**Kick-off: folding GPS camera quadcopter**

Our customer builds camera aircraft for a large consumer-electronics manufacturer, which sells them under its own label and reopens the price every year. It needs a hobby quadcopter that fits a jacket pocket or small bag, holds its position by itself and sends live pictures. Volume is 100,000 aircraft a year. The ex-works cost aim is US$55 with one battery pack and without the remote. Few kinds of spares should cover most repairs.

**Flight**
- Take-off mass: aim for 215 g. The legal class limit of 250 g must hold without accessories.
- It lifts a 10 g accessory under the belly.
- 24 minutes of hover on a 7.4 V supply, drawing no more than 36 W.
- Each rotor gives 1.8 N in bursts of 10 s, for gusts and climbs.
- It holds position outdoors by satellite, and indoors over a floor without it.

**Size and handling**
- Folded by hand, with blades on, within 180 x 140 x 65 mm.
- The arms must not start to fold in flight.
- A hard landing on any one leg, at three times the weight, must not break it.
- A broken arm or blade is changed with a screwdriver, without soldering.

**Camera**
- The view goes from level to straight down under remote control, at 30° a second.

**Battery**
- The pack is changed by hand without tools, and cannot be pushed home upside down.
- It charges outside the aircraft from the customer's present lead, 5 V with a Micro-USB B plug.
- The enclosure round the cells is rated UL 94 V-0.

**Environment**
- Dry weather, 0 to 40 °C, on grass, dust and indoor floors.

**Design reasoning**

## What 250 g and 24 minutes leave

24 minutes at 36 W takes 14.4 Wh. At 250 g each rotor carries 0.61 N in hover. A landing on one leg at three times the weight is 7.4 N.

| Choice | Option | Result |
|---|---|---|
| Cells | two of 1,800 mAh | 13.3 Wh, too little |
| | **two of 2,200 mAh, 36 g each** | 16.3 Wh; 24 minutes uses 88% |
| | two of 2,600 mAh | about 13 g more, over 250 g |
| Rotor | 100 mm | hover power rises by 127/100, to about 46 W |
| | **127 mm** | 36 W by estimate |
| Camera | two driven axes | a second 1.7 g servo and its frame use up the last 2 g |
| | **tilt only** | one servo, and the cheaper choice |

## Four arms beside one battery

With 127 mm rotors, the front pair stands 188 mm apart and the rear pair 179 mm. Fixed arms would leave 212 mm over the motor pods, against 140 mm allowed.

Hinges at the flanks would need arms about 74 mm long. Folded toward each other, two arms and their 12 mm pod radii take 172 mm, but the hinges would be only about 95 mm apart. The arms would have to pass each other, one above the other or side by side, with legs and blades in the way.

So each arm root is fixed to the body and the hinge sits at its outer end. The moving arm is 48.5 mm from hinge to rotor and turns 134°. The pods then lie end to end at the waist. The fixed roots cost folded width, which I accept. The same two arm mouldings, a left and a right hand, serve all four corners. This saves tools and spares.

## A hinge that stays open

A sleeve in the arm turns on a 5.4 mm post, half on each shell, drawn together by one screw. A sprung wedge in the arm rises into a notch under the root's cap at each end of travel. The notch lies 0.4 mm past the stop, so its 30° ramp pulls the arm home.

Each rotor turns the way its arm folds, so that its motor's reaction, 18 N mm at the peak, presses the arm onto its open stop. The spring gives 8 N at 6 mm radius: 8 x tan 30° x 6 = 28 N mm before friction. Rotors turning the other way would leave only 10 of these for drag and jolts, too thin against a fall. With friction I expect about 70 N mm, to be tested. Folded, the blades' trailing edges lie toward the canopy and clear its shoulder by about 3 mm.

The beam is 14 x 8 mm, open below, with 1 mm walls. The window for its wires takes away most of one wall. Counting neither the lintel nor the wedge's pocket beside it, the section modulus there is about 16 mm³:
- burst thrust: 1.8 N x 41 mm / 16 = 4.6 MPa;
- one-leg landing: 7.4 N x 46.6 mm / 16 = 22 MPa.

I make the arms of PC-ABS for toughness. ABS is enough for the leg covers, whose legs take the landing load lengthwise: 7.4 N on 20 mm² is 0.4 MPa.

## Rotors and motors

| Each rotor | Needed | Available |
|---|---|---|
| Hover torque | 5.8 mN m | 7 mN m rated |
| Burst torque | 5.8 x 1.8/0.6 = 17.4 mN m | 18 mN m |
| Burst current | 18/4 = 4.5 A | 4.8 A limit, 8 A driver |
| All four from the pack | 19.2 A | 22 A (10C) |

Direct drive needs no gearbox. The aluminium base holds two flanged 2 x 5 x 2.5 mm bearings. The lower one's flange passes the thrust straight into the base's foot. Each blade swings on the 3.1 mm shoulder of its own M2 screw, so it folds without a tool.

## Camera under the nose

The camera turns on two trunnions between cheeks. A servo behind it drives it 1:1 through module 0.5 gears. Foam washers drag with about 3 mN m, which keeps the camera from flopping in the gears' backlash; the servo is rated at 10 mN m. A hollow trunnion passes the camera's lead.

## A pack that goes in one way

The cells lie flat, with 1.6 mm above them for a 10% swell. Two runners under the case steer it between the hull's rails. Upside down, the pack is 22.0 mm high over its runners, and the mouth above the rails is 19.95 mm, so it is refused. A latch tongue under the floor is lifted by the thumb. Charger, balancing, protection and the Micro-USB B socket are in the pack.

Outside the rails the hull's floor has two openings of 3 x 12 mm, 28 mm apart, for an accessory's hooks, with 3.6 mm above the floor for their barbs. The belly cover's face is taken by the vents, the power key and the downward camera, and a bracket would add weight. An accessory up to 22 mm long and 15 mm high clears all of these, the latch and the ground.

## Position, heat and leads

The GPS and compass sit under the roof at the nose. A downward camera in the belly serves indoors. The two supply wires cross half way up, so their fields largely cancel at the compass.

The 1.5 W video module heats an aluminium spreader held 1.5 mm above the vented belly. Spreader and module together have about 22 cm² washed by air; at 15 W/m²K they run 45 K above their surroundings.

Three motor phases and two light wires pass round each hinge sleeve on the outside of the bend. A bow in the body gives the 10 to 12 mm that folding takes. All arm leads end in plugs, and combs in the deck keep the pull off the phase plugs.

## Pieces and processes

At 100,000 a year, moulds pay for nearly every structural piece. They ask for draft, even walls near 1 mm and rounded inside corners.

| Pieces | Material | Process and what it asks |
|---|---|---|
| Shells, deck, leg covers, camera housings | ABS | injection moulded; shells part at the seam |
| Arms; belly cover | PC-ABS | injection moulded; arms open below, cover open above |
| Battery tray, lid, latch | PC-ABS V0 | injection moulded; cemented |
| Blades | PA6-GF30 | injection moulded; trailing edge no thinner than 0.5 mm |
| Servo gear, detent wedge | acetal | injection moulded; gated off the working faces |
| Lenses; feet | PC; TPE | injection moulded |
| Motor base, bell | aluminium 6061-T6 | turned, then milled |
| Flux ring; shaft | S235; stainless 420 | turned; shaft hardened and ground |
| Blade screw | C10C steel | cold headed, thread rolled |
| Heat spreader | aluminium 1050 | stamped, black anodised |
| Main, power, battery and light boards | FR4 | reflow soldered |

Stators, magnets, bearings, servo, cameras, GPS, video module, cells and tapping screws are bought.

## Building and repairing it

The camera unit goes under the nose, and the power board, deck and main board go into the lower shell. Each finished arm drops onto its post and is plugged in; spring and wedge follow from above. The canopy shuts in all four hinges with ten screws from below. The belly cover, blades and pack come last. To change an arm, take off the canopy and pull the arm's plugs.

## Check against the brief

| Target | Verdict |
|---|---|
| 215 g aim | missed: estimated 241 g without leads, 248 g with them. Cells of 1,800 mAh would save only 13 of the 33 g, and cost flying time; will the customer take 248 g? |
| 250 g limit | to be tested; under 2 g of margin, so weigh first samples. An estimate 1% too low would break the limit, so some grams must come out before the moulds are cut, first from the 7 g of leads |
| 10 g accessory | met: at rated torque the rotors give 4 x 0.6 x 7/5.8 = 2.9 N, against 2.5 N for 258 g, and two openings behind the belly cover take its hooks. 258 g leaves the class, but the brief sets that limit without accessories |
| 24 minutes, 36 W, 7.4 V | supply met; power and time to be tested |
| 1.8 N a rotor for 10 s | thrust to be tested, as the motor's torque is only 3% above an estimated need; heating of motors and phase plugs to be tested. If thrust falls short, the 4.8 A limit must rise, to 5.2 A at most, as the pack's 22 A must also feed the electronics |
| Holding position | to be tested, with the compass at full throttle |
| Folded size | met: about 163 x 124 x 57 mm |
| Arms stay open | to be tested: the motors' reaction holds the arms open, and the notch adds 28 N mm before friction against drag and jolts. Test hard throttle cuts too, as a motor that brakes its rotor turns the reaction round |
| One-leg landing | to be tested; 22 MPa in the beam, where PC-ABS yields at about 50. The hinge's post and screw take 7.4 x 54.1 = 400 N mm, and their stress is still to be worked out |
| Arm or blade changed by screwdriver | met |
| Camera 0 to 90°, 30°/s | travel met; speed to be tested |
| Pack by hand, one way up, Micro-USB B | met |
| V-0 round the cells | V-0 grade chosen, which must be rated so at 1 mm, and at the 0.45 mm of the seam's lips unless the test house counts the cemented lap as one wall; finished pack to be tested |
| 0 to 40 °C | to be tested: the spreader may reach 85 °C in still air. ABS starts to soften near there, so the belly cover that carries it is of PC-ABS. The hull's ABS floor lies only 0.2 mm above the edges of the module's board: work out how hot it and the cells over it get, and if need be make the lower shell of PC-ABS or the spreader larger |
| Live pictures | to be tested |
| Grass and dust | to be tested: the motors are open |
| Few kinds of spares | met: two arm mouldings, two leg covers and two blades |
| US$55 | not costed, which must be done from quotes before moulds are ordered; served by shared arms, one servo, direct drive and moulded hinges |

design.py (build123d, millimetres) builds the pieces and their assembly, and ends with product, the parts list, where each made piece names the folder of its shop programs. Its other words: bodies: what moves as one, the first standing still; joins: how the copies of a body hold; joints: a tree, each at 0 in the pose drawn; after: joints that move first; holds_by: the pair that keeps a setting, or hand, or load; stops: copies that meet at the end of a range; couples: gears, screws, belts and cables; followers: pushed along until they touch; springs: their two ends; cables: drawn only; order: each copy with the way it comes from, and how far; show: about six seconds of the product at work; comes_out: pulls right out; limbs: a latch, tab or flap that bends as part of its piece; yearly: how many are made in a year; spec: the ratings, loads, sizes and flows of such a product; drives: what moves each axis; tools: tool points with their payload; balances: it walks, flies, swims or balances. Part 1 of 3:

FILE: design.py
"""Folding GPS camera quadcopter. Nose toward -y, its left side toward +x, feet on z = 0."""

import math
from functools import cache

from build123d import *


WALL, TOP_WALL, CAP_WALL, THIN_WALL, CLEAR_WALL, RIB = 1.0, 1.0, 1.3, 1.0, 1.1, 1.0
DRAFT, FINE_DRAFT, PIN_DRAFT = 1.0, 0.6, 0.7  # walls; ribs, bosses and bores; long pilot holes
CORNER, ROOT_ROUND = 0.5, 0.3  # radius of the inside corners between walls; at the feet of ribs and bosses
SHUT_DRAFT = 3  # the edges of notches in a wall, where the mould's halves shut on each other

# Tapping screws: diameter, length, pilot hole, clearance hole, counterbore, boss
SHELL_SCREW, SHELL_SCREW_LENGTH, SHELL_PILOT, SHELL_CLEAR, SHELL_SINK, SHELL_BOSS = 1.7, 6, 1.4, 1.9, 3.5, 3.4
SMALL_SCREW, SMALL_SCREW_LENGTH, SMALL_PILOT, SMALL_CLEAR, SMALL_SINK, SMALL_BOSS = 1.4, 4, 1.1, 1.6, 3.0, 3.0
SMALL_CUP, SMALL_DEPTH = 5.0, 3.8

# Arms. Their own frame: origin on the fold axis in the beam's underside, x out along the beam, +y the side it folds to.
FRONT_HINGE, FRONT_SWEEP = (52.3, -63, 31), -31
REAR_HINGE, REAR_SWEEP = (49.5, 59, 29.5), 34
FOLD = 134
ARM_LENGTH, BEAM_HALF, BEAM_HEIGHT, BEAM_CHAMFER, BEAM_CEILING = 48.5, 7, 8, 0.7, 7
DASH_X, DASH_Y, DASH_SIZE = (20, 25.5, 31), 4.8, (2.8, 0.8, 0.25)
POD_RADIUS, POD_TOP, POD_BORE, POD_CHAMFER, POD_CEILING = 12.2, 14.6, 19.8, (1.3, 2), 6.2
POD_HUB, POD_SPOKE, POD_LIP = 14.8, 4, 12.4  # the motor's floor is a hub on spokes; between them the rim is hollow up to the lip
LUG_WIDTH, LUG_PROUD, LUG_TOP = 3, 1.1, 4.5  # takes a propeller guard
SOLE, SOLE_DISH, COVER_START, COVER_END = 1.5, (21.6, 0.5), 8.8, 38.6
COVER_SCREWS = [(11.5, 0, 1.3), (ARM_LENGTH, 8.3, 0), (ARM_LENGTH, -8.3, 0)]  # x, y, z under the head
LEG_OFFSET, LEG_TOP, LEG_TAPER, LEG_CHAMFER = 5.6, (7.4, 9.8), 1, 1.6
FOOT_HEIGHT, FOOT_STEM, FOOT_INSET, FOOT_GRIP = 2, 4, 0.35, 0.25
LIGHT_X, LIGHT_WINDOW, LIGHT_BOARD, LIGHT_Z = 25, (9, 3.6), (15, 5.6, 0.8), 3.3
LIGHT_PADS = (-4.4, 1.1)
WIRE_WINDOW, STOP_Y = (7.5, 4.4), -3.5  # how far out along the beam, and how high; it begins beside the open stop

# Arm roots and hinges, in the arm's frame
ROOT_RADIUS, ROOT_FLARE, ROOT_LENGTH = 9.4, 1.4, 46
ROOT_BOTTOM, FORK_FLOOR, ROOT_SEAM, ROOT_TOP, ROOT_CHAMFER = -2.8, -0.1, 8.2, 11.5, 1.2
GROOVE_INSET, GROOVE_WIDTH, GROOVE_DEPTH = 3, 0.7, 0.3
HINGE_POST, HINGE_BORE, HINGE_SLEEVE, HINGE_SPLIT = 5.4, 5.65, 7.6, 3
FORK_RECESS = 15.2
ROOT_SCREW = (-26, -4)  # in the rear roots
DETENT_RADIUS, TRACK_WIDTH = 6, 1.8  # the ring under each cap, on which the plunger runs
PLUNGER, PLUNGER_PLAY, POCKET_FLOOR = (2.6, 3, 2.8), 0.25, 1
DETENT_RAMP, DETENT_CREST, DETENT_BITE, DETENT_LEAD = 30, 0.8, 0.55, 0.4  # each notch lies past its stop by the lead, so the ramp draws the arm home
SPRING_OUTER, SPRING_WIRE, SPRING_COILS, SPRING_FREE = 2.6, 0.45, 4.5, 5.2
FOLDED_STOP = (17, 22)  # from where to where along the folded beam a rib meets its side
BUTTRESS = [(-7.5, ROOT_SEAM - 0.6), (-10, ROOT_SEAM - 0.6), (-18, -1)]  # x, z along the top of the rib behind the open stop

# Body
NOSE_Y, TAIL_Y, CHEST_Y, NOSE_FLOOR = -93, 52, -56.5, 36
HULL_BOTTOM, HULL_CHAMFER, HULL_DRAFT, WAIST_TOP = 18, 2.6, 3.5, 49
HULL_FLOOR = HULL_BOTTOM + WALL
FRONT_SEAM, REAR_SEAM = FRONT_HINGE[2] + ROOT_SEAM, REAR_HINGE[2] + ROOT_SEAM
SEAM = [(-22, FRONT_SEAM), (-13, 48.5), (22, 47), (27, REAR_SEAM)]  # y, z: it rises to the canopy's edge along the waist
EYE_INNER, EYE_OUTER = (16.8, -92.2), (30.2, -80)
SHOULDER_PLAN = [(7, NOSE_Y), EYE_INNER, EYE_OUTER, (32, -45), (31.8, -31), (29.5, -21.5), (24.5, -14)]
CANOPY_PLAN = [*SHOULDER_PLAN, (22.2, 35), (16, 45), (15.6, TAIL_Y)]
HULL_PLAN = [(24, -70), (24, -14), (20.9, 62)]  # its ends are cut at the chest and the tail
CHIN_SIDE = [(-94.5, 60), (-94.5, 39), (-88.5, 34.6), (-78, 31.4), (-66, 27), (-24, 27), (-11, 36), (-11, 60)]  # y, z
CHIN_FRONT = [(24.5, 26), (33.5, 35), (33.5, 60)]  # x, z
HIP_FRONT, HIP_Y = [(26, 30), (26, 40.5), (20, 42.8), (14, 48.6)], (32.5, TAIL_Y - 0.5)  # blends the rear roots into the tail
SHOULDER_X = (24, 29.5, 33.5)
ROOF = [  # y, the ridge's x and z, width and depth of the channel's side, z at each of SHOULDER_X
    (54, 14.2, 51.7, 1.5, -0.2, (44.2, 39.6, 36.2)),
    (38, 14.5, 54.2, 1.5, -0.2, (46.6, 42, 38.5)),
    (21, 14.9, 55.7, 1.5, -0.1, (48.5, 43.9, 40.3)),
    (-2, 15.4, 56.8, 1.6, 0.3, (50.9, 46.1, 41.7)),
    (-23, 15.6, 56.9, 1.8, 0.7, (52.4, 48, 42.6)),
    (-42, 15.8, 56, 2, 1.1, (52.6, 48.9, 43)),
    (-62, 16, 54, 2.3, 1.6, (51.5, 48.7, 43.2)),
    (-79, 16.2, 51.6, 2.7, 2.1, (50.2, 48, 43)),
    (-95, 16.3, 48.4, 3.1, 2.6, (47.6, 45.9, 41.8)),
]
ROOF_CROWN = 0.5
TAIL_BLEND = (46.5, 48.2, 5.7)  # rounds the roof into the tail: y and z of its centre, radius
VENTS, VENT_SIZE = [(18.7, 27), (19.3, 14), (19.9, 1)], (4.2, 7.8)
EYE_WINDOW = [(2, 44), (6, 41.4), (14.6, 41.4), (16, 43), (16, 44.8), (13.5, 46.6), (10, 47), (2, 47)]  # along the facet, z
EYE_BEVEL = 1.4  # at the inner end, so that the slides draw straight ahead
EYE_PLUG = [(s + EYE_BEVEL * (s < 7), z) for s, z in EYE_WINDOW]
EYE_FLANGE = [(1.2, 40.4), (16.8, 40.4), (16.8, 44.2), *EYE_WINDOW[5:], (1.2, 46.9)]
LAMP_AT, LAMP_SEAT = (12, 44), 3.7
SHELL_POSTS, SHELL_POST, SHELL_POST_TOP, SPIGOT = [(24.3, -74), (26, -33)], 5.6, 43.6, 0.8
RAIL_X, RAIL_TOP, SILL_TOP = 10.6, 22.55, 20.1  # the pack slides on the rails, its runners between them
HATCH = (8.4, -54.5, 7)  # the opening in the hull's floor, for leads and cooling air: half width, from, to
HOOK_OPENINGS, HOOK_OPENING = [(14, 23), (-14, 23)], (3, 12)  # in the hull's floor outside the rails; they take an accessory's hooks
RECESS_PLAY = 0.4  # beside the camera bracket, and the radius of the corners round it
NOSE_WINDOW = (-10.5, 10.5, -81.5, -58.5)  # lightens the nose's floor where the camera bracket covers it
CHEST_SLOT = (-17, -8.4, 19.6, 25.2)  # passes the camera's and the servo's leads with their plugs

# Belly cover and what it carries
BELLY_HALF, BELLY_Y, BELLY_BOTTOM, BELLY_SLOPE = 15.5, (-55.8, 11), 11, 20
BELLY_SCREWS, BELLY_SEAT = [(side * RAIL_X, y) for side in (1, -1) for y in (-49.5, 4)], 13.9
BELLY_SLOTS, BELLY_SLOT_PITCH, BELLY_SLOT = [(7, -14, 16), (5, 4.5, 6)], 3, 1.6  # each row: how many, y, length
KEY_Y, KEY_HALF, KEY_GAP, KEY_ROOT, KEY_TOP, KEY_BEND = -38, 2.8, 1, 11.5, 21.6, 3  # 0.35 of free travel, then the switch's 0.25
FLOW_Y, FLOW_BARREL, FLOW_SEAT = -48.2, 5, 16
VIDEO_Y, VIDEO_BOARD, VIDEO_Z, VIDEO_CAN = -14, (22, 28, 0.8), 17, (18, 17, 2.6)
VIDEO_SCREWS = [(6.3, VIDEO_Y - 11.5), (-6.3, VIDEO_Y + 11.5)]
SPREADER, SPREADER_HOLE, THERMAL_PAD = (22, 31, 0.4), 3.2, 0.7  # the pad is squeezed to 0.5
SPREADER_Z = 13.5  # 1.5 clear of the floor, so that air washes both faces: with the module 22 cm2, 45 K at 1.5 W in still air

# Deck, boards and GPS
DECK_Z, DECK_HALF, DECK_Y, DECK_TAIL = 42.6, 17.6, (-40, 33), 49.9
SKIRT_X, SKIRT_BOTTOM, SKIRTS = 17, 29.5, [(-29, -14.5), (13.5, DECK_TAIL)]  # the bay's side walls, where the arms' wires pass it
DECK_SCREWS = [(side * 18.7, y) for side in (1, -1) for y in (-12, 11)]
DECK_WINDOW_HALF, DECK_WINDOWS = 13.5, [(-30.5, -14), (-10.5, 9), (12.5, 24)]
MAIN_HALF, MAIN_Y, MAIN_Z, MAIN_THICK = 17.5, (-46, 33), 45.5, 0.8
GROMMETS = [(side * x, y) for side in (1, -1) for x, y in ((7, -35.5), (10.5, 28))]
GROMMET_OUTER, GROMMET_WAIST, GROMMET_BORE, GROMMET_LIP, GROMMET_SQUEEZE = 5.5, 4, 3, 1.2, 0.35
PHASE_X, PHASE_Y, PHASE_PITCH, PHASE_WIRE, RISER_X = 17, {"front": -20, "rear": 18.5}, 1.7, 0.9, 19.9  # mouths of the motors' DF65 sockets
PHASE_SOCKET = (5, 7.4, 1.8)
SUPPLY_PADS, SUPPLY_WIRE, AERIAL_PAD, BAROMETER = [(-1.9, -35.5), (1.9, -35.5)], 1.7, (-14, 3), (12, 7)
PLUGS = {  # JST sockets on the main board's edges: series, x, y of the mouth, the way it faces. Only the four arm lights share series and pin count
    "servo": ("SH", -12.4, MAIN_Y[0], -90), "gps": ("SH", -3.7, MAIN_Y[0], -90), "video": ("SH", 5.5, MAIN_Y[0], -90), "lamps": ("SUR", 13.1, MAIN_Y[0], -90),
    "front left": ("SH", MAIN_HALF, -36.2, 0), "front right": ("SH", -MAIN_HALF, -36.2, 180), "key": ("SUR", -MAIN_HALF, -29.8, 180),
    "rear left": ("SH", 3.2, MAIN_Y[1], 90), "rear right": ("SH", -3.2, MAIN_Y[1], 90),
}
PLUG_HEIGHT = {"SH": 1.5, "SUR": 0.9}  # of the wires above the board
POWER_HALF, POWER_Y, POWER_Z, POWER_THICK = 17.5, (-47, -30), 23.5, 1.0
POWER_SCREWS, POWER_PADS, POWER_KEY_Y = [(14.3, -34), (-14.3, -34)], [(9, -44), (4.5, -44)], -42.5
GPS_Y, GPS_Z, GPS_BOARD, GPS_PATCH, GPS_CAN, GPS_EAR = -70, 43.4, (20, 20, 0.8), (18, 18, 4), (18, 18, 2), 11.5
FOIL, FOAM_CAP, BLANK_CORNER = (20, 20, 0.05), (6, 6, 3), 2

# Battery pack
PACK_HALF, PACK_Y, PACK_BOTTOM, PACK_SEAM, PACK_TOP, PACK_CORNER = 16.5, (-29, 55), 22.6, 30.6, 42.2, 1.6
MOUTH_HALF = PACK_HALF + 0.15  # the bay's mouth at the rails, under the pack's rounded edge; it widens from there
PACK_RIBS = [(13, 0.8, 1.6), (14, 0.4, 5.5)]  # the steps across its tail: half width, how proud, half height
PACK_LIP, LIP_TOP, LIP_BOTTOM = (13, 1.2), 44.4, 18.6  # finger hooks above and below its tail: half width, thickness
PACK_LAP = (0.45, 0.5)  # the tray's rim enters the lid's: thickness and height
RUNNER_X, RUNNER_BOTTOM, RUNNER_LEAD = RAIL_X - RIB - 0.2, 20.2, (0.5, 4)  # they steer the pack, and meet the lintel if it is upside down
CELL, CELL_Y, CELL_Z = (30, 70, 8), 16.8, PACK_BOTTOM + WALL  # 1.6 stays free under the lid: the stack may swell 10%
CELL_FOAM, CELL_GUARD = (24, 13, 3), (18, 15, 0.3)
PACK_BOARD, PACK_BOARD_Y, PACK_BOARD_Z = (29.8, 17.2, 1.0), -22.5, (PACK_BOTTOM + PACK_TOP) / 2
CELL_TABS, CELL_TAB = [(-11.5, 25.4), (11.5, 25.4), (11.5, 37.8), (-11.5, 37.8)], (4, 0.2)  # x, z, from minus to plus
SOCKET_X, SOCKET_Z, SOCKET, PLUG_DEPTH = -4, 27.5, (10, 5.5, 6), 7
BLADE_CONTACT, CONTACT_PITCH, CONTACT_LEAD = (0.6, 4.5, 3), 5, 0.7
USB_X, USB_WINDOW = 6.6, (8.3, 3.3)  # hugs the Micro-USB B receptacle, whose mouth stands in the wall
CHARGE_LAMP, LAMP_WINDOW = (SOCKET_X, 31.7), 1.6
LATCH_Y, LATCH_HALF, LATCH_THICK, LATCH_ROOT, LATCH_PEG = (27, 49.3), 6, (1.85, 1.1), 6, 1.8  # thickness at root and tip
LATCH_PEGS = [(x, LATCH_Y[0] - LATCH_ROOT / 2) for x in (3, -3)]
BARB_Y, BARB, BARB_RAMP = (39.5, 48.7), 0.9, 2.5  # it is the thumb's button too

# Camera. Its own frame: origin in the middle of the tilt axis.
TILT_Y, TILT_Z, TILT = -82.5, 19.4, 90
CHEEK_INNER, CHEEK_STEPS = 12.6, [(8.2, 18), (6.7, 19.4), (4.8, 20.6)]  # radius and outer x of each step
CHEEK_SCREW, YOKE_SEAT = (15.3, 5.3), 1.2
BRACKET_TOP, BRACKET_BACK, BRACKET_HEEL = NOSE_FLOOR - TILT_Z, CHEST_Y - TILT_Y - 0.3, -1.9
YOKE_TOP = BRACKET_TOP - 0.2
BRACKET_STUDS, STUD_HEIGHT = [(14, 9), (-14, 9)], 3.4
LEAD_WINDOWS = [(-16.6, -14, -0.7, 3.2), (-12.1, -8.7, 0, 5.6)]  # x and z in the bracket's back; they pass the camera's 3.5 x 2 plug and the servo's 5 x 2.8
CASE_HALF, CASE_RADIUS, CASE_FRONT, CASE_CORNER, CASE_SPLIT, CASE_WALL = 12.2, 8.4, -9, 1.7, 9.5, 1.1
TRUNNION, TRUNNION_END, TRUNNION_BORE = 6.4, 13.9, 4.4  # the camera's plug goes through end on
FRICTION_WASHER = (9.6, 6.5, 0.6)  # soft foam, squeezed to 0.4: the two drag with about 3 mN m, and keep the camera from flopping in its backlash
LENS_X, LENS_BARREL, FACEPLATE, FACEPLATE_CORNER = -5.5, 7, (21.4, 13.4, 0.5), 2.4  # M7 lens
IMAGE_BOARD, IMAGE_Y, LENS_LENGTH = (10.8, 13.8, 0.8), -3.6, 5.2  # the lens reaches through the case's wall, so that the faceplate is clear of its view
GEAR_MODULE, GEAR_TEETH, GEAR_BACKLASH, GEAR_X, MESH_ANGLE = 0.5, 32, 0.16, (9.8, 11.8), 17
SECTOR_TEETH = range(-11, 3)  # counted from the tooth in mesh when the camera is level
SERVO, SERVO_AXIS, SERVO_SHAFT, SERVO_FLAT = (16, 6.2, 13.5), 3.1, 2.6, 0.9

# Motors. Their own frame: origin in the middle of the pod's floor.
BASE_DIAMETER, BASE_FLANGE, BASE_COLLAR, BASE_TUBE, BASE_TOP = 13.6, 2.3, (7.4, 3.6), 6.4, 7.1
MOTOR_SCREW, MOTOR_PITCH, MOTOR_SCREW_LENGTH, MOTOR_BOLT_RADIUS = 1.6, 0.35, 4, 5.25  # M1.6
SCALLOP, SCALLOP_RADIUS = 12, 9.8  # three lighten the flange, and one of them passes the phases
WIRE_SLOT = (-7.6, -4.4, 6.6)  # in the pod's floor: x from, x to, width; it passes the motor's plug
BEARING_BORE, BEARING_OUTER, BEARING_WIDTH, BEARING_FLANGE, BEARING_RING = 2, 5, 2.5, (6.2, 0.6), 3  # MF52ZZ
BEARING_SEAT = BEARING_OUTER - 0.01
STATOR_DIAMETER, STATOR_HEIGHT, STATOR_SLOTS, STATOR_TOOTH, COIL_BUILD = 14.2, 4, 9, 1.2, 0.9
MAGNET_BORE, MAGNET_Z, POLES = 14.7, (3.4, 7.8), 12
BELL_DIAMETER, BELL_TOP, BELL_UNDER, RING_BORE, RING_Z = 18.4, 11.4, 9.2, 17.2, (3, 10.4)
BELL_HUB, BELL_WINDOW, WINDOW_CORNER = 4.8, (3.4, 7.8), 0.8
BOND_PLAY = 0.03  # for retaining compound, under the flux ring and the stator
SPOKES = [(0, 3.6), (66, 1), (114, 1)]  # angle and width of each bar across the bell
SHIM, CLIP_GROOVE, CLIP_THICK, CLIP_LAND, END_FLOAT = (2.1, 3, 0.2), 1.5, 0.4, 1.1, 0.15  # DIN 6799 1.5
SHAFT_HEAD, HEAD_SINK, PRESS = (2.9, 0.5), 3, 0.02  # the head sets the end float, and takes the thrust

# Blades. Their own frame: origin under the hub.
PIVOT_RADIUS, HUB_DIAMETER, HUB_HEIGHT, BLADE_PLAY = 5.2, 6, 4.7, 0.08
SHOULDER, SHOULDER_LENGTH, PIVOT_HEAD, PIVOT_THREAD_LENGTH = 3.1, 3.8, (4, 1.2), 2.2
PIVOT_SCREW, PIVOT_PITCH = 2, 0.4  # M2 at 450 N keeps the shoulder's foot shut to 250 N mm; a blade at full speed asks 185
PIVOT_NECK = PIVOT_SCREW - 0.65 * PIVOT_PITCH  # the blank of the rolled thread
CROSS_RECESS = (2.2, 0.6, 0.9)  # across, width, depth
HUB_ROUND = 0.4
BLADE_EDGE = 0.5  # the thinnest trailing edge that fills
BLADE = [  # x from the pivot, leading and trailing edge, height of the middle, pitch angle, thickness, thickness of the trailing edge
    (2.2, 1.7, -1.7, 3.1, 14, 1.6, 0.9),
    (5, 3.4, -3.1, 3.3, 19, 1.4, 0.6),
    (10, 5.5, -5.6, 3.6, 22, 1.25, BLADE_EDGE),
    (19, 6.5, -7.9, 3.8, 21, 1.15, BLADE_EDGE),
    (30, 6.2, -8.3, 3.8, 17, 1.1, BLADE_EDGE),
    (41, 5.3, -7.3, 3.7, 14, 1.05, BLADE_EDGE),
    (51, 3.9, -5.3, 3.6, 12, 1, BLADE_EDGE),
    (58.5, 2.1, -2.7, 3.5, 11, 0.95, BLADE_EDGE),
]
BLADE_CAMBER, BLADE_SWING = 0.04, 132
AEROFOIL = [(0, 0), (0.015, 0.4), (0.06, 0.75), (0.15, 0.94), (0.3, 1), (0.6, 0.92), (0.88, 0.6), (1, 0)]  # share of the chord, share of the thickness

CORNERS = {
    "front left": (1, FRONT_HINGE, FRONT_SWEEP, 79, (-27, 165)),
    "front right": (-1, FRONT_HINGE, FRONT_SWEEP, 78, (-19, 139)),
    "rear left": (1, REAR_HINGE, REAR_SWEEP, 90, (42, 227)),
    "rear right": (-1, REAR_HINGE, REAR_SWEEP, 0, (-48, 147)),
}
FRONT, REAR = list(CORNERS)[:2], list(CORNERS)[2:]
A_CORNERS = ["front left", "rear right"]  # seen from above these fold anticlockwise, and their rotors turn so too: the reaction holds the arms open
B_CORNERS = ["front right", "rear left"]


# ---------------------------------------------------------------- places


def tan(degrees):
    return math.tan(math.radians(degrees))


def polar(radius, degrees):
    return radius * math.cos(math.radians(degrees)), radius * math.sin(math.radians(degrees))


def hand(corner):
    return 1 if corner in A_CORNERS else -1


def arm_place(corner):
    side, (x, y, z), sweep, *_ = CORNERS[corner]
    return Location((side * x, y, z), (0, 0, sweep if side > 0 else 180 - sweep))


def on_arm(corner, x, y, z=0):
    """The place of a point of the arm's frame, for either hand."""
    return arm_place(corner) * Pos(x, hand(corner) * y, z)


def motor_place(corner):
    return on_arm(corner, ARM_LENGTH, 0, BEAM_HEIGHT)


def rotor_place(corner):
    return Location(motor_place(corner).position, (0, 0, CORNERS[corner][3]))


def pivot_place(corner, k):
    return rotor_place(corner) * Pos((1 - 2 * k) * PIVOT_RADIUS, 0, BELL_TOP)


def blade_place(corner, k):
    return Location(pivot_place(corner, k).position + (0, 0, BLADE_PLAY), (0, 0, CORNERS[corner][4][k]))


def eye_plane(side):
    """The nose's corner facet: x along it from its inner end, y the height above the floor, z outward."""
    along = Vector(side * (EYE_OUTER[0] - EYE_INNER[0]), EYE_OUTER[1] - EYE_INNER[1], 0).normalized()
    level = Vector(side * along.Y, -side * along.X, 0)
    origin = Vector(side * EYE_INNER[0], EYE_INNER[1], 0) + level * (FRONT_SEAM * tan(DRAFT))
    return Plane(origin, x_dir=along * side, z_dir=level + (0, 0, tan(DRAFT)))


CAMERA = Pos(0, TILT_Y, TILT_Z)
UPSIDE_DOWN = Rot(180, 0, 0)
SERVO_Y, SERVO_Z = polar(GEAR_MODULE * GEAR_TEETH, MESH_ANGLE)
DETENT = (DETENT_RADIUS, 0)
PLUNGER_NOSE = (PLUNGER[1] - DETENT_CREST) / 2 * tan(DETENT_RAMP)
PLUNGER_Z = ROOT_SEAM + DETENT_BITE - PLUNGER_NOSE - PLUNGER[2]
MOTOR_BOLTS = [polar(MOTOR_BOLT_RADIUS, angle) for angle in (0, 120, 240)]
POSTS = [(side * x, y) for side in (1, -1) for x, y in SHELL_POSTS]
ROOT_POSTS = [*[arm_place(corner) for corner in CORNERS], *[on_arm(corner, *ROOT_SCREW) for corner in REAR]]
STUDS = [(x, TILT_Y + y) for x, y in BRACKET_STUDS]
GPS_SCREWS = [(GPS_EAR, GPS_Y), (-GPS_EAR, GPS_Y)]


# ---------------------------------------------------------------- plain forms with draft


def both_sides(half):
    """An outline from its right half."""
    return [*half, *[(-x, y) for x, y in reversed(half)]]


def rectangle(x0, x1, y0, y1):
    return [(x0, y0), (x1, y0), (x1, y1), (x0, y1)]


def centred(at, size):
    return rectangle(at[0] - size[0] / 2, at[0] + size[0] / 2, at[1] - size[1] / 2, at[1] + size[1] / 2)


def outline(points, inset=0.0):
    """A flat face through the points, its edges moved in by inset."""
    area = sum(a[0] * b[1] - b[0] * a[1] for a, b in zip(points, [*points[1:], points[0]]))
    corners = [Vector(*p) for p in (points if area > 0 else points[::-1])]
    inward = [Vector(0, 0, 1).cross(b - a).normalized() for a, b in zip(corners, [*corners[1:], corners[0]])]
    return Face(Wire.make_polygon([p + (inward[k - 1] + inward[k]) * (inset / (1 + inward[k - 1].dot(inward[k]))) for k, p in enumerate(corners)]))


def tiers(points, *levels):
    """A ruled solid through one outline at several (z, inset)."""
    return Solid.make_loft([Pos(0, 0, z) * outline(points, inset).outer_wire() for z, inset in levels], ruled=True)


def drafted(points, z0, z1, draft=DRAFT, inset=0.0):
    """A prism that has the outline at z0 and narrows toward z1."""
    return tiers(points, (z0, inset), (z1, inset + abs(z1 - z0) * tan(draft)))


def rib(points, tip, root):
    """A rib or pad that has the outline at its tip and widens toward its root."""
    return drafted(points, tip, root, -FINE_DRAFT)


def notch(points, floor, mouth, draft=SHUT_DRAFT):
    """The cut for a notch in a wall, that has the outline at its floor and widens toward its mouth."""
    return drafted(points, floor, mouth, -draft)


def post(at, diameter, z0, z1, draft=FINE_DRAFT):
    """A round post, or the hole for one, that has the diameter at z0 and narrows toward z1."""
    plane = Plane((*at, z0), x_dir=(1, 0, 0), z_dir=(0, 0, 1 if z1 > z0 else -1))
    radius, height = diameter / 2, abs(z1 - z0)
    return Solid.make_cone(radius, radius - height * tan(draft), height, plane) if draft else Solid.make_cylinder(radius, height, plane)


def boss(at, diameter, tip, root):
    """A boss, or a counterbore, that has the diameter at its tip and widens toward its root."""
    return post(at, diameter, tip, root, -FINE_DRAFT)


def pin(at, diameter, z0, z1):
    return post(at, diameter, z0, z1, 0)


def eased(room, mouth, radius=CORNER):
    """A room with its corners rounded, but for those round the open face, which looks the way mouth."""
    rim = room.faces().sort_by(Axis((0, 0, 0), mouth))[-1]
    return room.fillet(radius, room.edges() - rim.edges())


def inside_corners(builder, select=Select.ALL, least=55):
    """The edges at which a part's faces meet in a hollow corner of that many degrees or more."""
    sides = {edge: [] for edge in sorted(builder.edges(select), key=lambda edge: [round(at, 2) for at in edge @ 0.5])}
    for face in builder.faces():
        for edge in face.edges():
            if edge in sides:
                sides[edge].append((face.normal_at(edge @ 0.5), edge % 0.5))
    hollow = lambda one, other: one[0].get_angle(other[0]) > least and one[0].cross(other[0]).dot(one[1]) < 0
    return ShapeList(edge for edge, faces in sides.items() if len(faces) == 2 and hollow(*faces))


def across(profile, half=100, inset=0.0):
    """A side profile (y, z), carried across the body."""
    return Solid.extrude(Plane.YZ.offset(-half) * outline(profile, inset), (2 * half, 0, 0))


def lengthwise(profile, y0, y1, inset=0.0):
    """A front profile (x, z), carried along the body."""
    return Solid.extrude(Plane.XZ.offset(-y0) * outline(profile, inset), (0, y1 - y0, 0))


def along_x(solid):
    """Lays a form on its side: its x, y, z become y, z, x."""
    return Plane.YZ * solid


def along_y(solid):
    """Lays a form forward: its x, y, z become x, z, -y."""
    return Plane.XZ * solid


def below_seam(lift=0.0):
    return across([(-200, -50), (-200, FRONT_SEAM + lift), *[(y, z + lift) for y, z in SEAM], (200, REAR_SEAM + lift), (200, -50)], 200)


# ---------------------------------------------------------------- the skin


def root_outline(inset, z):
    """An arm root seen from above: round at the hinge, flaring toward the body."""
    radius = ROOT_RADIUS - inset
    x, y = polar(radius, 90 - ROOT_FLARE)
    wide = y + (ROOT_LENGTH + x) * tan(ROOT_FLARE)
    corners = [(x, y, z), (-ROOT_LENGTH, wide, z), (-ROOT_LENGTH, -wide, z), (x, -y, z)]
    return Wire([Edge.make_three_point_arc(corners[3], (radius, 0, z), corners[0]), *[Edge.make_line(a, b) for a, b in zip(corners, corners[1:])]])


def root_tiers(*levels):
    return Solid.make_loft([root_outline(inset, z) for z, inset in levels], ruled=True)


def roof_section(y, ridge_x, ridge_z, width, depth, shoulder, wall):
    """Across the canopy: a crowned channel between two ridges, and a shoulder on each side. The ridges are a little thicker, and lead the melt."""
    ridge = (ridge_x, ridge_z - 1.25 * wall)
    floor = (ridge_x - width + 0.15 * depth * wall, ridge_z - depth - wall)
    slope = [(x - wall * lean, z - wall * drop) for x, z, lean, drop in zip(SHOULDER_X, shoulder, (0.44, 0.67, 0.83), (0.9, 0.74, 0.56))]
    edges = [Edge.make_three_point_arc((-floor[0], y, floor[1]), (0, y, floor[1] + ROOF_CROWN), (floor[0], y, floor[1]))]
    for side in (1, -1):
        points = [Vector(side * x, y, z) for x, z in (floor, ridge, *slope, (slope[-1][0], 30))]
        edges += [Edge.make_line(*points[:2]), Edge.make_spline(points[1:5], parameters=[0, 8.5, 15, 22]), Edge.make_line(*points[4:])]
    return Wire([*edges, Edge.make_line((-slope[-1][0], y, 30), (slope[-1][0], y, 30))])


@cache
def top_body(wall=0.0):
    """The top shell's outside, carried on below the seam; with wall, the room inside it."""
    thick = wall * CAP_WALL / TOP_WALL  # the caps carry the hinges, and behind the waist the rim reaches in to the hull's edge
    plan = [(x - (thick - wall) * (y > 0), y) for x, y in CANOPY_PLAN]
    with BuildPart() as body:
        add(Solid.make_loft([roof_section(*row, wall) for row in ROOF]))
        add(drafted(both_sides(plan), FRONT_SEAM - 4, 60, inset=wall - 4 * tan(DRAFT)), mode=Mode.INTERSECT)
        y, z, radius = TAIL_BLEND
        add(across(rectangle(y, y + 2 * radius, z, z + 2 * radius)) - along_x(pin((y, z), 2 * (radius - wall), -100, 100)), mode=Mode.SUBTRACT)
        hip = lengthwise(both_sides(HIP_FRONT), 20, 60, wall)
        add(hip & drafted(rectangle(-40, 40, *HIP_Y), 35, 50, inset=wall) & drafted(both_sides([(20, 30), (26.5, 36), (26.5, 60)]), 34, 51, inset=wall))
        cap = root_tiers((ROOT_SEAM - 1, thick), (ROOT_TOP - ROOT_CHAMFER - thick / 2, thick + 0.1), (ROOT_TOP - thick, thick / 2 + ROOT_CHAMFER))
        add([arm_place(corner) * cap for corner in CORNERS])
    return body.part


@cache
def lower_body(wall=0.0):
    """The lower shell's outside, carried on above the seam; with wall, the room inside it."""
    flank = lambda z: wall + (WAIST_TOP - z) * tan(HULL_DRAFT)
    knee = HULL_BOTTOM + HULL_CHAMFER + 0.4 * wall
    recess = CHEEK_STEPS[0][1] + RECESS_PLAY
    with BuildPart() as body:
        add(drafted(both_sides([*SHOULDER_PLAN[:-1], (22.5, -11)]), FRONT_SEAM + 11, 25, inset=wall - 11 * tan(DRAFT)))
        add(across(CHIN_SIDE, inset=wall), mode=Mode.INTERSECT)
        add(lengthwise(both_sides(CHIN_FRONT), -100, 0, wall), mode=Mode.INTERSECT)
        hull = tiers(both_sides(HULL_PLAN), (50, flank(50)), (knee, flank(knee)), (HULL_BOTTOM + wall, flank(knee) + HULL_CHAMFER - 0.6 * wall))
        add(hull & drafted(rectangle(-40, 40, CHEST_Y - 4, TAIL_Y - 0.2), 51, 10, inset=wall))
        trough = root_tiers((ROOT_SEAM + 1, wall), (ROOT_BOTTOM + 1 + wall / 2, wall + 0.2), (ROOT_BOTTOM + wall, wall / 2 + 1.2))
        add([arm_place(corner) * trough for corner in CORNERS])
        add(eased(rib(rectangle(-recess - wall, recess + wall, -120, CHEST_Y + wall), NOSE_FLOOR + wall, 10), (0, 0, -1), RECESS_PLAY + wall), mode=Mode.SUBTRACT)
    return body.part


def beam_outline(inset, z, end):
    """The beam seen from above: round at the hinge, with a square tail corner that stops it when open."""
    half = BEAM_HALF - inset
    corners = [(-half, 0, z), (-half, -half, z), (end - inset, -half, z), (end - inset, half, z), (0, half, z)]
    return Wire([*[Edge.make_line(a, b) for a, b in zip(corners, corners[1:])], Edge.make_three_point_arc(corners[-1], (*polar(half, 135), z), corners[0])])


def beam_tiers(*levels, end=ARM_LENGTH):
    return Solid.make_loft([beam_outline(inset, z, end) for z, inset in levels], ruled=True)


def guard_lug():
    rim = ARM_LENGTH + POD_RADIUS
    return rectangle(rim - 0.9, rim + LUG_PROUD, -LUG_WIDTH / 2, LUG_WIDTH / 2)


@cache
def arm_body():
    """Beam and motor pod as one solid."""
    knee, lean = POD_TOP - POD_CHAMFER[1], (BEAM_HEIGHT - BEAM_CHAMFER) * tan(DRAFT)
    edge = POD_RADIUS - knee * tan(DRAFT)
    with BuildPart() as body:
        with BuildSketch(Plane.XZ.shift_origin((ARM_LENGTH, 0, 0))):
            Polygon((0, 0), (POD_RADIUS, 0), (edge, knee), (edge - POD_CHAMFER[0], POD_TOP), (0, POD_TOP), align=None)
        revolve(axis=Axis((ARM_LENGTH, 0, 0), (0, 0, 1)))
        add(beam_tiers((0, 0), (BEAM_HEIGHT - BEAM_CHAMFER, lean), (BEAM_HEIGHT, lean + BEAM_CHAMFER)))
        add(drafted(guard_lug(), 0, LUG_TOP))
    return body.part


def leg_outline(x=ARM_LENGTH + LEG_OFFSET):
    a, b, c = LEG_TOP[0] / 2, LEG_TOP[1] / 2, LEG_CHAMFER
    return [(x + u, v) for u, v in both_sides([(a - c, -b), (a, c - b), (a, b - c), (a - c, b)])]


def leg_body(height, wall=0.0):
    """A leg, from the beam's underside down to its foot; with wall, its bore."""
    return tiers(leg_outline(), (0, wall), (FOOT_HEIGHT - height, wall + LEG_TAPER))


def camber_line(x, lead, trail, middle, pitch, way, y):
    """A point of a blade section's mean line; way 1 leads with its +y edge."""
    centre, half = (lead + trail) / 2, (lead - trail) / 2
    return Vector(x, way * y, middle + y * tan(pitch) - 2 * BLADE_CAMBER * (y - centre) ** 2 / half)


def blade_section(x, lead, trail, middle, pitch, thick, edge, way):
    """A cambered aerofoil: round at the nose, thickest just behind the middle of the chord, thin at the trailing edge."""
    at = lambda share, full, up: camber_line(x, lead, trail, middle, pitch, way, lead + share * (trail - lead)) + (0, 0, up * (full * (thick - 0.3 * edge) + share * edge) / 2)
    points = [*[at(*row, 1) for row in AEROFOIL[::-1]], *[at(*row, -1) for row in AEROFOIL[1:]]]
    steps = [share**0.6 for share, _ in AEROFOIL]
    return Wire([Edge.make_spline(points, parameters=[*[-s for s in steps[::-1]], *steps[1:]]), Edge.make_line(points[-1], points[0])])


# ---------------------------------------------------------------- body mouldings


def vents():
    return [rib(centred((side * x, y), VENT_SIZE), 46, 60) for side in (1, -1) for x, y in VENTS]


def eye_outline(points, side):
    return [(side * s, z) for s, z in points]


def eye_window(side, reach=1.0):
    """Through the facet, and from there straight ahead."""
    section = lambda points, z, inset: eye_plane(side) * Pos(0, 0, z) * outline(eye_outline(points, side), inset).outer_wire()
    return Solid.make_loft([section(EYE_PLUG, -TOP_WALL - 0.05, 0.05), section(EYE_WINDOW, 0.05, 0), Pos(0, -reach, 0) * section(EYE_WINDOW, 0.05, -reach * tan(DRAFT))], ruled=True)


def battery_mouth(z0, z1, half, draft=SHUT_DRAFT):
    """The opening in the tail, from its sill or lintel toward the seam."""
    return notch(rectangle(-half, half, TAIL_Y - 3, TAIL_Y + 4), z0, z1, draft)


def upper_mouth():
    """Its upper part leans more, and meets the lower at the seam."""
    lintel, half = PACK_TOP + 0.3, PACK_HALF + 0.3
    flare = MOUTH_HALF + (REAR_SEAM - RAIL_TOP) * tan(SHUT_DRAFT) - half
    return battery_mouth(lintel, 35, half, math.degrees(math.atan(flare / (lintel - REAR_SEAM))))


def keyed_mouth():
    """Its lower part: as wide as the pack above the rails, and between them a notch for the runners and the latch."""
    return battery_mouth(RAIL_TOP, 45, MOUTH_HALF) + battery_mouth(SILL_TOP, RAIL_TOP + 1, RAIL_X - RIB / 2 + 0.02)


def detent_track(corner, roof):
    """The ring that the beam bears on, with a notch for the plunger at each end of the fold."""
    ring = boss((0, 0), 2 * DETENT_RADIUS + TRACK_WIDTH, ROOT_SEAM, roof) - post((0, 0), 2 * DETENT_RADIUS - TRACK_WIDTH, ROOT_SEAM, roof)
    floor = ROOT_SEAM + DETENT_BITE + DETENT_LEAD * tan(DETENT_RAMP)
    vee = both_sides([(DETENT_CREST / 2 + 1.5 / tan(DETENT_RAMP), floor - 1.5), (DETENT_CREST / 2, floor)])
    notches = [Rot(0, 0, hand(corner) * angle) * Pos(DETENT_RADIUS, hand(corner) * past, 0) * across(vee, TRACK_WIDTH + 0.4) for angle, past in ((0, -DETENT_LEAD), (FOLD, DETENT_LEAD))]
    return arm_place(corner) * (ring - notches)


def root_grooves():
    """The line round the panel on each root, closed across the rear ones."""
    depth, grooves = ROOT_TOP - GROOVE_DEPTH, []
    band = root_tiers((depth, GROOVE_INSET), (ROOT_TOP + 0.1, GROOVE_INSET - 0.05)) - root_tiers((depth - 1, GROOVE_INSET + GROOVE_WIDTH - 0.1), (ROOT_TOP + 1, GROOVE_INSET + GROOVE_WIDTH + 0.1))
    for corner, (side, hinge, *_) in CORNERS.items():
        start = 32.2 if corner in FRONT else HIP_FRONT[0][0] + 0.4
        grooves.append(arm_place(corner) * band & drafted(rectangle(side * start, side * 70, -80, 80), 30, 50, 0))
        if corner in REAR:
            grooves.append(rib(centred((side * start, 43), (GROOVE_WIDTH, 28)), hinge[2] + depth, hinge[2] + ROOT_TOP + 0.1))
    return grooves


@cache
def make_top_shell():
    """Canopy and the caps of the four arm roots."""
    cap_roof = ROOT_TOP - CAP_WALL + 0.1
    with BuildPart() as shell:
        add(top_body())
        add(below_seam(), mode=Mode.SUBTRACT)
        add(top_body(TOP_WALL), mode=Mode.SUBTRACT)
        # the corners between its walls are rounded, but for the low steps from the hips to the rear caps; then the creases under the shoulders and the ridges
        corners = inside_corners(shell, least=47).filter_by(lambda edge: edge.length > 3.8)
        fillet(corners - corners.filter_by(Axis.Y).filter_by_position(Axis.Y, *HIP_Y), CORNER)
        fillet(inside_corners(shell, least=42).filter_by(lambda edge: edge.length > 7).filter_by_position(Axis.Y, NOSE_Y, 0), CORNER)
        fillet(inside_corners(shell, least=25).sort_by(SortBy.LENGTH)[-2:], ROOT_ROUND)
        add(upper_mouth(), mode=Mode.SUBTRACT)
        add([*vents(), eye_window(1), eye_window(-1)], mode=Mode.SUBTRACT)
        for groove in root_grooves():
            add(groove, mode=Mode.SUBTRACT)
        # the detents' tracks, and the upper halves of the hinge posts
        add([detent_track(corner, cap_roof) for corner in CORNERS])
        fillet(inside_corners(shell, Select.LAST).filter_by(lambda edge: edge.is_closed), ROOT_ROUND)
        add([place * post((0, 0), HINGE_POST if k < len(CORNERS) else SHELL_BOSS + 0.2, cap_roof, HINGE_SPLIT) for k, place in enumerate(ROOT_POSTS)])
        fillet(inside_corners(shell, Select.LAST).filter_by(GeomType.CIRCLE), ROOT_ROUND)
        add([place * post((0, 0), SHELL_PILOT, HINGE_SPLIT, ROOT_SEAM + 1, PIN_DRAFT) for place in ROOT_POSTS], mode=Mode.SUBTRACT)
        # bosses for the shell screws and the GPS module
        for at in POSTS:
            add(boss(at, SHELL_BOSS, SHELL_POST_TOP - SPIGOT, 60) & top_body(TOP_WALL / 2))
            fillet(inside_corners(shell, Select.LAST), ROOT_ROUND)
            add(post(at, SHELL_PILOT, SHELL_POST_TOP - SPIGOT, SHELL_POST_TOP + 5.4, PIN_DRAFT), mode=Mode.SUBTRACT)
        for at in GPS_SCREWS:
            add(boss(at, SMALL_BOSS, GPS_Z + GPS_BOARD[2], 60) & top_body(TOP_WALL / 2))
            fillet(inside_corners(shell, Select.LAST), ROOT_ROUND)
            add(pin(at, SMALL_PILOT, GPS_Z, GPS_Z + 6), mode=Mode.SUBTRACT)
    return shell.part


def handed(corner, points):
    return [(x, hand(corner) * y) for x, y in points]


def fork_gap(corner):
    """What the beam sweeps between the fork's plates. Its two ends are the fold's stops."""
    side, slant = ROOT_RADIUS + 0.4, math.radians(180 - FOLD)
    slot_end = -(BEAM_HALF + side * math.cos(slant)) / math.sin(slant)
    return arm_place(corner) * notch(handed(corner, [(-BEAM_HALF, -12), (12, -12), (12, 12), (slot_end, 12), (slot_end, 5), (-BEAM_HALF, 5)]), FORK_FLOOR, ROOT_SEAM + 1)


def stop_pads(corner, floor):
    """They stand upright at the gap's leaning ends, so that the beam bears on a face: its tail corner when open, its side when folded."""
    opened = drafted(handed(corner, rectangle(-BEAM_HALF - 1, -BEAM_HALF, -BEAM_HALF - 0.3, STOP_Y)), FORK_FLOOR, ROOT_SEAM, FINE_DRAFT)
    folded = drafted(handed(corner, rectangle(*FOLDED_STOP, BEAM_HALF, BEAM_HALF + 1.2)), floor, ROOT_SEAM, FINE_DRAFT)
    return [opened, Rot(0, 0, hand(corner) * FOLD) * folded]


def floor_window(points, z0, z1, draft=0):
    """An opening through a floor, with round corners."""
    opening = drafted(points, z0, z1, draft)
    return opening.fillet(2 * CORNER, opening.edges() - opening.edges().filter_by(Plane.XY))


def latch_window():
    """In the hull's floor; the latch's barb drops into it, and the thumb reaches it there."""
    return floor_window(rectangle(-LATCH_HALF - 1.5, LATCH_HALF + 1.5, BARB_Y[0] - 3, BARB_Y[1] + 0.3), 22, 16, -FINE_DRAFT)


def chest_slot(reach=2.0):
    return along_y(drafted(rectangle(*CHEST_SLOT), -CHEST_Y - 2 * WALL, -CHEST_Y + reach, -DRAFT))


def chest_foot():
    """Rounds the chest's wall into the hull's floor."""
    y, z = CHEST_Y + WALL + (NOSE_FLOOR - HULL_BOTTOM - CORNER) * tan(FINE_DRAFT), HULL_FLOOR
    return across(rectangle(y - WALL / 2, y + CORNER, z - WALL / 2, z + CORNER), CHEEK_STEPS[0][1]) - along_x(pin((y + CORNER, z + CORNER), 2 * CORNER, -30, 30))


def lower_shell_sinks():
    """Counterbores, recesses and pilot holes in the underside."""
    hinges = [arm_place(corner) * post((0, 0), FORK_RECESS, ROOT_BOTTOM - 1, FORK_FLOOR - 1.2, 5) for corner in CORNERS]
    roots = [place * boss((0, 0), SHELL_SINK, HINGE_SPLIT - WALL, ROOT_BOTTOM - 1) for place in ROOT_POSTS]
    posts = [boss(at, SHELL_SINK, SHELL_POST_TOP - SPIGOT - WALL, 24) for at in POSTS]
    sockets = [boss(at, SMALL_BOSS + 0.2, NOSE_FLOOR + STUD_HEIGHT, NOSE_FLOOR - 1) for at in STUDS]
    pilots = [pin(at, SMALL_PILOT, BELLY_SEAT, BELLY_SEAT + WALL + SMALL_DEPTH) for at in BELLY_SCREWS]
    return [*hinges, *roots, *posts, *sockets, *pilots]

@cache
def make_lower_shell():
    """Hull with the battery bay, the shoulders, and the troughs of the four arm roots."""
    trough_floor = ROOT_BOTTOM + WALL / 2
    with BuildPart() as shell:
        add(lower_body())
        add(below_seam(), mode=Mode.INTERSECT)
        add(lower_body(WALL), mode=Mode.SUBTRACT)
        # the corners between its walls are rounded, but for the narrow ones behind the rear roots
        corners = inside_corners(shell).filter_by(lambda edge: edge.length > 2.6).filter_by_position(Axis.Y, NOSE_Y + 10, TAIL_Y - 1)
        fillet(corners.filter_by(lambda edge: abs(edge.center().Y - CHEST_Y) > 2 * WALL), CORNER)
        # and so are the creases in the nose's tip and in the shoulders
        fillet(inside_corners(shell, least=50).filter_by(lambda edge: edge.length > 4.5).filter_by_position(Axis.Y, NOSE_Y, NOSE_Y + 3), CORNER)
        creases = inside_corners(shell, least=40).filter_by(lambda edge: edge.length > 4.5 and SHOULDER_X[0] < abs(edge.center().X) < SHOULDER_X[-1])
        fillet(creases.filter_by_position(Axis.Y, NOSE_Y, 0), ROOT_ROUND)
        add(chest_foot())
        # forks: a bearing plate, a buttressed stop for the beam's tail corner, the lower half of the post
        for corner in CORNERS:
            room = root_tiers((ROOT_SEAM, WALL / 2), (ROOT_BOTTOM + 1.2, WALL / 2 + 0.2), (trough_floor, 1.4))
            block = rib(rectangle(-BEAM_HALF - 1.5, 12, -12, 12), ROOT_SEAM, ROOT_BOTTOM) & room
            wire_way = notch(handed(corner, rectangle(-12, 13, STOP_Y, 13)), FORK_FLOOR, ROOT_SEAM + 1, FINE_DRAFT)
            buttress = rib(handed(corner, rectangle(BUTTRESS[-1][0], BUTTRESS[0][0], -4.8 - RIB, -4.8)), ROOT_SEAM, trough_floor)
            slope = lengthwise([*BUTTRESS, (BUTTRESS[-1][0] - 1, ROOT_BOTTOM), (BUTTRESS[0][0], ROOT_BOTTOM)], -10, 10)
            add(arm_place(corner) * (block - wire_way + (buttress & slope)))
            behind = lambda edge: (arm_place(corner).inverse() * edge).center().X < -BEAM_HALF - 1
            fillet(inside_corners(shell, Select.LAST).filter_by(behind).filter_by(lambda edge: edge.length > 2.5), ROOT_ROUND)
            add(fork_gap(corner), mode=Mode.SUBTRACT)
            add([arm_place(corner) * (pad & room) for pad in stop_pads(corner, trough_floor)])
        add([place * post((0, 0), HINGE_POST + 0.05, trough_floor, HINGE_SPLIT) for place in ROOT_POSTS])
        fillet(inside_corners(shell, Select.LAST), ROOT_ROUND)
        # screw posts, with a seat for the top shell's bosses
        for at in POSTS:
            add(boss(at, SHELL_POST, SHELL_POST_TOP, 24) & lower_body(WALL / 2))
            fillet(inside_corners(shell, Select.LAST), ROOT_ROUND)
        add([boss(at, SHELL_BOSS + 0.2, SHELL_POST_TOP - SPIGOT, SHELL_POST_TOP) for at in POSTS], mode=Mode.SUBTRACT)
        # pilasters that carry the deck
        for x, y in DECK_SCREWS:
            pilaster = rectangle(x - math.copysign(SMALL_BOSS / 2, x), math.copysign(26, x), y - SMALL_BOSS / 2, y + SMALL_BOSS / 2)
            add(rib(pilaster, DECK_Z, HULL_BOTTOM) & lower_body(WALL / 2))
            fillet(inside_corners(shell, Select.LAST), ROOT_ROUND)
        creases = inside_corners(shell, least=40).filter_by(lambda edge: edge.length > 4.5)
        fillet(creases.filter_by_position(Axis.Z, HULL_BOTTOM, HULL_FLOOR + CORNER), ROOT_ROUND)  # along the hull's floor
        add([pin(at, SMALL_PILOT, DECK_Z, DECK_Z - 2 * SMALL_DEPTH) for at in DECK_SCREWS], mode=Mode.SUBTRACT)
        # battery rails from the mouth to the stops for the runners, the latch's sill, the opening in the tail
        root = HULL_FLOOR - WALL / 2
        for side in (1, -1):
            rail = rib(rectangle(side * (RAIL_X - RIB / 2), side * (RAIL_X + RIB / 2), PACK_Y[0] - 4, TAIL_Y - 1), RAIL_TOP, root)
            add(rail.fillet(ROOT_ROUND, [rail.edges().group_by(Axis.Z)[-1].sort_by(Axis.X)[0 if side > 0 else -1]]))  # its inner edge clears the round at the runner's foot
            fillet(inside_corners(shell, Select.LAST), ROOT_ROUND)
            add(rib(rectangle(side * (HATCH[0] - 0.2), side * RAIL_X, PACK_Y[0] - 1.5, PACK_Y[0]), RAIL_TOP - 0.2, root))
        add(rib(rectangle(-RAIL_X, RAIL_X, BARB_Y[1], TAIL_Y - 1.3), SILL_TOP, root))
        add(keyed_mouth(), mode=Mode.SUBTRACT)
        add(latch_window(), mode=Mode.SUBTRACT)
        # belly hatch, and bosses for its cover, the power board and the camera bracket
        add(floor_window(rectangle(-HATCH[0], HATCH[0], *HATCH[1:]), HULL_BOTTOM - 1, HULL_FLOOR + 0.2), mode=Mode.SUBTRACT)
        add(floor_window(rectangle(*NOSE_WINDOW), NOSE_FLOOR - 1, NOSE_FLOOR + WALL + 0.2), mode=Mode.SUBTRACT)
        add([floor_window(centred(at, HOOK_OPENING), HULL_BOTTOM - 1, HULL_FLOOR + 0.2) for at in HOOK_OPENINGS], mode=Mode.SUBTRACT)
        add([boss(at, SMALL_BOSS, BELLY_SEAT + WALL, root) for at in BELLY_SCREWS])
        fillet(inside_corners(shell, Select.LAST).filter_by(lambda edge: edge.is_closed), ROOT_ROUND)
        add([boss(at, SMALL_BOSS, SILL_TOP - 0.2, root) for at in BELLY_SCREWS])
        add([boss(at, SMALL_BOSS, POWER_Z, root) for at in POWER_SCREWS])
        fillet(inside_corners(shell, Select.LAST), ROOT_ROUND)
        add([pin(at, SMALL_PILOT, POWER_Z, HULL_FLOOR) for at in POWER_SCREWS], mode=Mode.SUBTRACT)
        add([boss(at, SMALL_CUP + 0.2, NOSE_FLOOR + STUD_HEIGHT + WALL, NOSE_FLOOR + WALL / 2) for at in STUDS])
        fillet(inside_corners(shell, Select.LAST), ROOT_ROUND)
        for sink in lower_shell_sinks():
            add(sink, mode=Mode.SUBTRACT)
        add([place * pin((0, 0), SHELL_CLEAR, 0, HINGE_SPLIT + 1) for place in ROOT_POSTS], mode=Mode.SUBTRACT)
        add([pin(at, SHELL_CLEAR, 38, SHELL_POST_TOP) for at in POSTS], mode=Mode.SUBTRACT)
        add([*[pin(at, SMALL_CLEAR, NOSE_FLOOR, 45) for at in STUDS], chest_slot()], mode=Mode.SUBTRACT)
    return shell.part


def make_eye_lens(side):
    """Built on the facet's plane: a plug that fills the window, a flange behind it, a seat for the lamp."""
    lamp = (side * LAMP_AT[0], LAMP_AT[1])
    with BuildPart() as lens:
        add(drafted(eye_outline(EYE_PLUG, side), -TOP_WALL, 0, inset=0.1))
        add(drafted(eye_outline(EYE_FLANGE, side), -TOP_WALL, -TOP_WALL - CLEAR_WALL))
        add(boss(lamp, 5, -LAMP_SEAT, -TOP_WALL - 0.5))
        add(pin(lamp, 3.1, -LAMP_SEAT, 0), mode=Mode.SUBTRACT)
    return lens.part


def make_left_eye_lens():
    return make_eye_lens(1)


def make_right_eye_lens():
    return make_eye_lens(-1)


def deck_lead_in():
    """Ramps the roof's rear edge, so that a pack that starts nose up slides under it."""
    return across([(DECK_TAIL - 1.5, DECK_Z), (DECK_TAIL + 0.3, DECK_Z + 0.5), (DECK_TAIL + 0.3, DECK_Z - 0.1), (DECK_TAIL - 1.5, DECK_Z - 0.1)], SKIRT_X - 0.3)


def make_deck():
    """Roof and side walls of the battery bay, and carrier of the main board"""
    top, seat, supply_y = DECK_Z + WALL, MAIN_Z - GROMMET_LIP, SUPPLY_PADS[0][1]
    with BuildPart() as deck:
        with BuildSketch(Plane.XY.offset(DECK_Z)):
            with Locations((0, (DECK_Y[0] + DECK_TAIL) / 2)):
                RectangleRounded(2 * DECK_HALF, DECK_TAIL - DECK_Y[0], 0.5)
            for y0, y1 in [*DECK_WINDOWS, (DECK_Y[1], DECK_TAIL + 5)]:
                with Locations((0, (y0 + y1) / 2)):
                    RectangleRounded(2 * DECK_WINDOW_HALF, y1 - y0, 2, mode=Mode.SUBTRACT)
            with Locations(*DECK_SCREWS):
                Circle(2.1)
                Circle(SMALL_CLEAR / 2, mode=Mode.SUBTRACT)
            # combs that grip the phases, and keep the folding arms' pull off their plugs
            for y in PHASE_Y.values():
                with Locations(*[(side * (RISER_X + PHASE_WIRE / 2 - 2), y) for side in (1, -1)]):
                    Rectangle(4, 3 * PHASE_PITCH + 1.6)
                with Locations((0, y)), GridLocations(2 * RISER_X + 2, PHASE_PITCH, 2, 3):
                    SlotOverall(2 + PHASE_WIRE, PHASE_WIRE - 0.1, mode=Mode.SUBTRACT)
            # a comb, open ahead, that holds the ends of the supply wires under their holes
            with Locations((0, DECK_Y[0])):
                RectangleRounded(8, 2 * (supply_y - DECK_Y[0] - 1.5), 1, mode=Mode.SUBTRACT)
            with Locations(*[(x, y - 2) for x, y in SUPPLY_PADS]):
                SlotOverall(4 + SUPPLY_WIRE, SUPPLY_WIRE - 0.1, rotation=90, mode=Mode.SUBTRACT)
        extrude(amount=WALL)
        add([rib(rectangle(side * SKIRT_X, side * (SKIRT_X + 0.9), y0 + 0.2, y1 - 0.2), SKIRT_BOTTOM, DECK_Z) for side in (1, -1) for y0, y1 in SKIRTS])
        add([drafted(rectangle(side * (SKIRT_X - 1), side * (SKIRT_X + 1.05), y0, y1), DECK_Z, top - 0.55) for side in (1, -1) for y0, y1 in SKIRTS])
        add(deck_lead_in(), mode=Mode.SUBTRACT)
        add([rib(rectangle(x - RIB / 2, x + RIB / 2, DECK_Y[0] + 3, -25), top + 0.8, top - 0.5) for x in (15.5, -15.5)])
        add([boss(at, GROMMET_OUTER - 0.5, seat, top - 0.5) for at in GROMMETS])
        add([post(at, GROMMET_BORE, seat, MAIN_Z + MAIN_THICK + GROMMET_LIP - GROMMET_SQUEEZE) for at in GROMMETS])
        add([pin(at, SMALL_PILOT, DECK_Z, 50) for at in GROMMETS], mode=Mode.SUBTRACT)
    return deck.part


def belly_body(wall=0.0):
    points = rectangle(-BELLY_HALF, BELLY_HALF, *BELLY_Y)
    return drafted(points, HULL_BOTTOM, BELLY_BOTTOM + wall, BELLY_SLOPE, wall / math.cos(math.radians(BELLY_SLOPE)))


def belly_sinks():
    return [boss(at, SMALL_SINK, BELLY_SEAT, BELLY_BOTTOM - 1) for at in BELLY_SCREWS]


def make_belly_cover():
    """Vented tray for the video module and the flow camera, with the power key as a tongue"""
    root = BELLY_BOTTOM + WALL / 2
    with BuildPart() as cover:
        add(belly_body())
        add(eased(belly_body(WALL), (0, 0, 1)), mode=Mode.SUBTRACT)
        for at in BELLY_SCREWS:
            add(boss(at, SMALL_CUP, BELLY_SEAT + WALL, root) & belly_body(WALL / 2))
        add([boss(at, SMALL_BOSS, VIDEO_Z, root) for at in VIDEO_SCREWS])
        # a shoulder on each of these, and a stud opposite, carry the heat spreader clear of the vents
        add([seat for x, y in VIDEO_SCREWS for seat in (boss((x, y), SPREADER_HOLE + 1, SPREADER_Z, root), boss((-x, y), 1.6, SPREADER_Z, root))])
        add([boss((0, FLOW_Y), FLOW_BARREL + 2, FLOW_SEAT, root), boss((0, KEY_Y), 2, KEY_TOP, root)])
        fillet(inside_corners(cover).filter_by(lambda edge: edge.is_closed and edge.center().Z < BELLY_BOTTOM + 2 * WALL), ROOT_ROUND)
        chamfer(cover.edges().group_by(Axis.Z)[-1], 0.4)  # the key's tip stays on the button as it swings
        add([*belly_sinks(), *[pin(at, SMALL_PILOT, VIDEO_Z, VIDEO_Z - SMALL_DEPTH) for at in VIDEO_SCREWS]], mode=Mode.SUBTRACT)
        with BuildSketch(Plane.XY.offset(BELLY_BOTTOM)):
            with Locations((KEY_ROOT, KEY_Y)):
                RectangleRounded(2 * (KEY_ROOT + KEY_HALF + KEY_GAP), 2 * (KEY_HALF + KEY_GAP), 1 + KEY_GAP)
                RectangleRounded(2 * (KEY_ROOT + KEY_HALF), 2 * KEY_HALF, 1, mode=Mode.SUBTRACT)
                Rectangle(30, 30, align=(Align.MIN, Align.CENTER), mode=Mode.SUBTRACT)
            for count, y, length in BELLY_SLOTS:
                with Locations((0, y)), GridLocations(BELLY_SLOT_PITCH, 0, count, 1):
                    SlotOverall(length, BELLY_SLOT, rotation=90)
            with Locations((0, FLOW_Y)):
                Circle(FLOW_BARREL / 2 + 0.05)
            with Locations(*BELLY_SCREWS):
                Circle(SMALL_CLEAR / 2)
        extrude(amount=FLOW_SEAT - BELLY_BOTTOM, mode=Mode.SUBTRACT)
    return cover.part


# ---------------------------------------------------------------- arms


def wire_window():
    """The wires wrap the sleeve on the outside of the bend, and leave here at every angle of the fold."""
    lean = WIRE_WINDOW[1] * tan(SHUT_DRAFT)
    return notch(rectangle(-9, WIRE_WINDOW[0] - lean, STOP_Y + lean, 9), WIRE_WINDOW[1], -1)
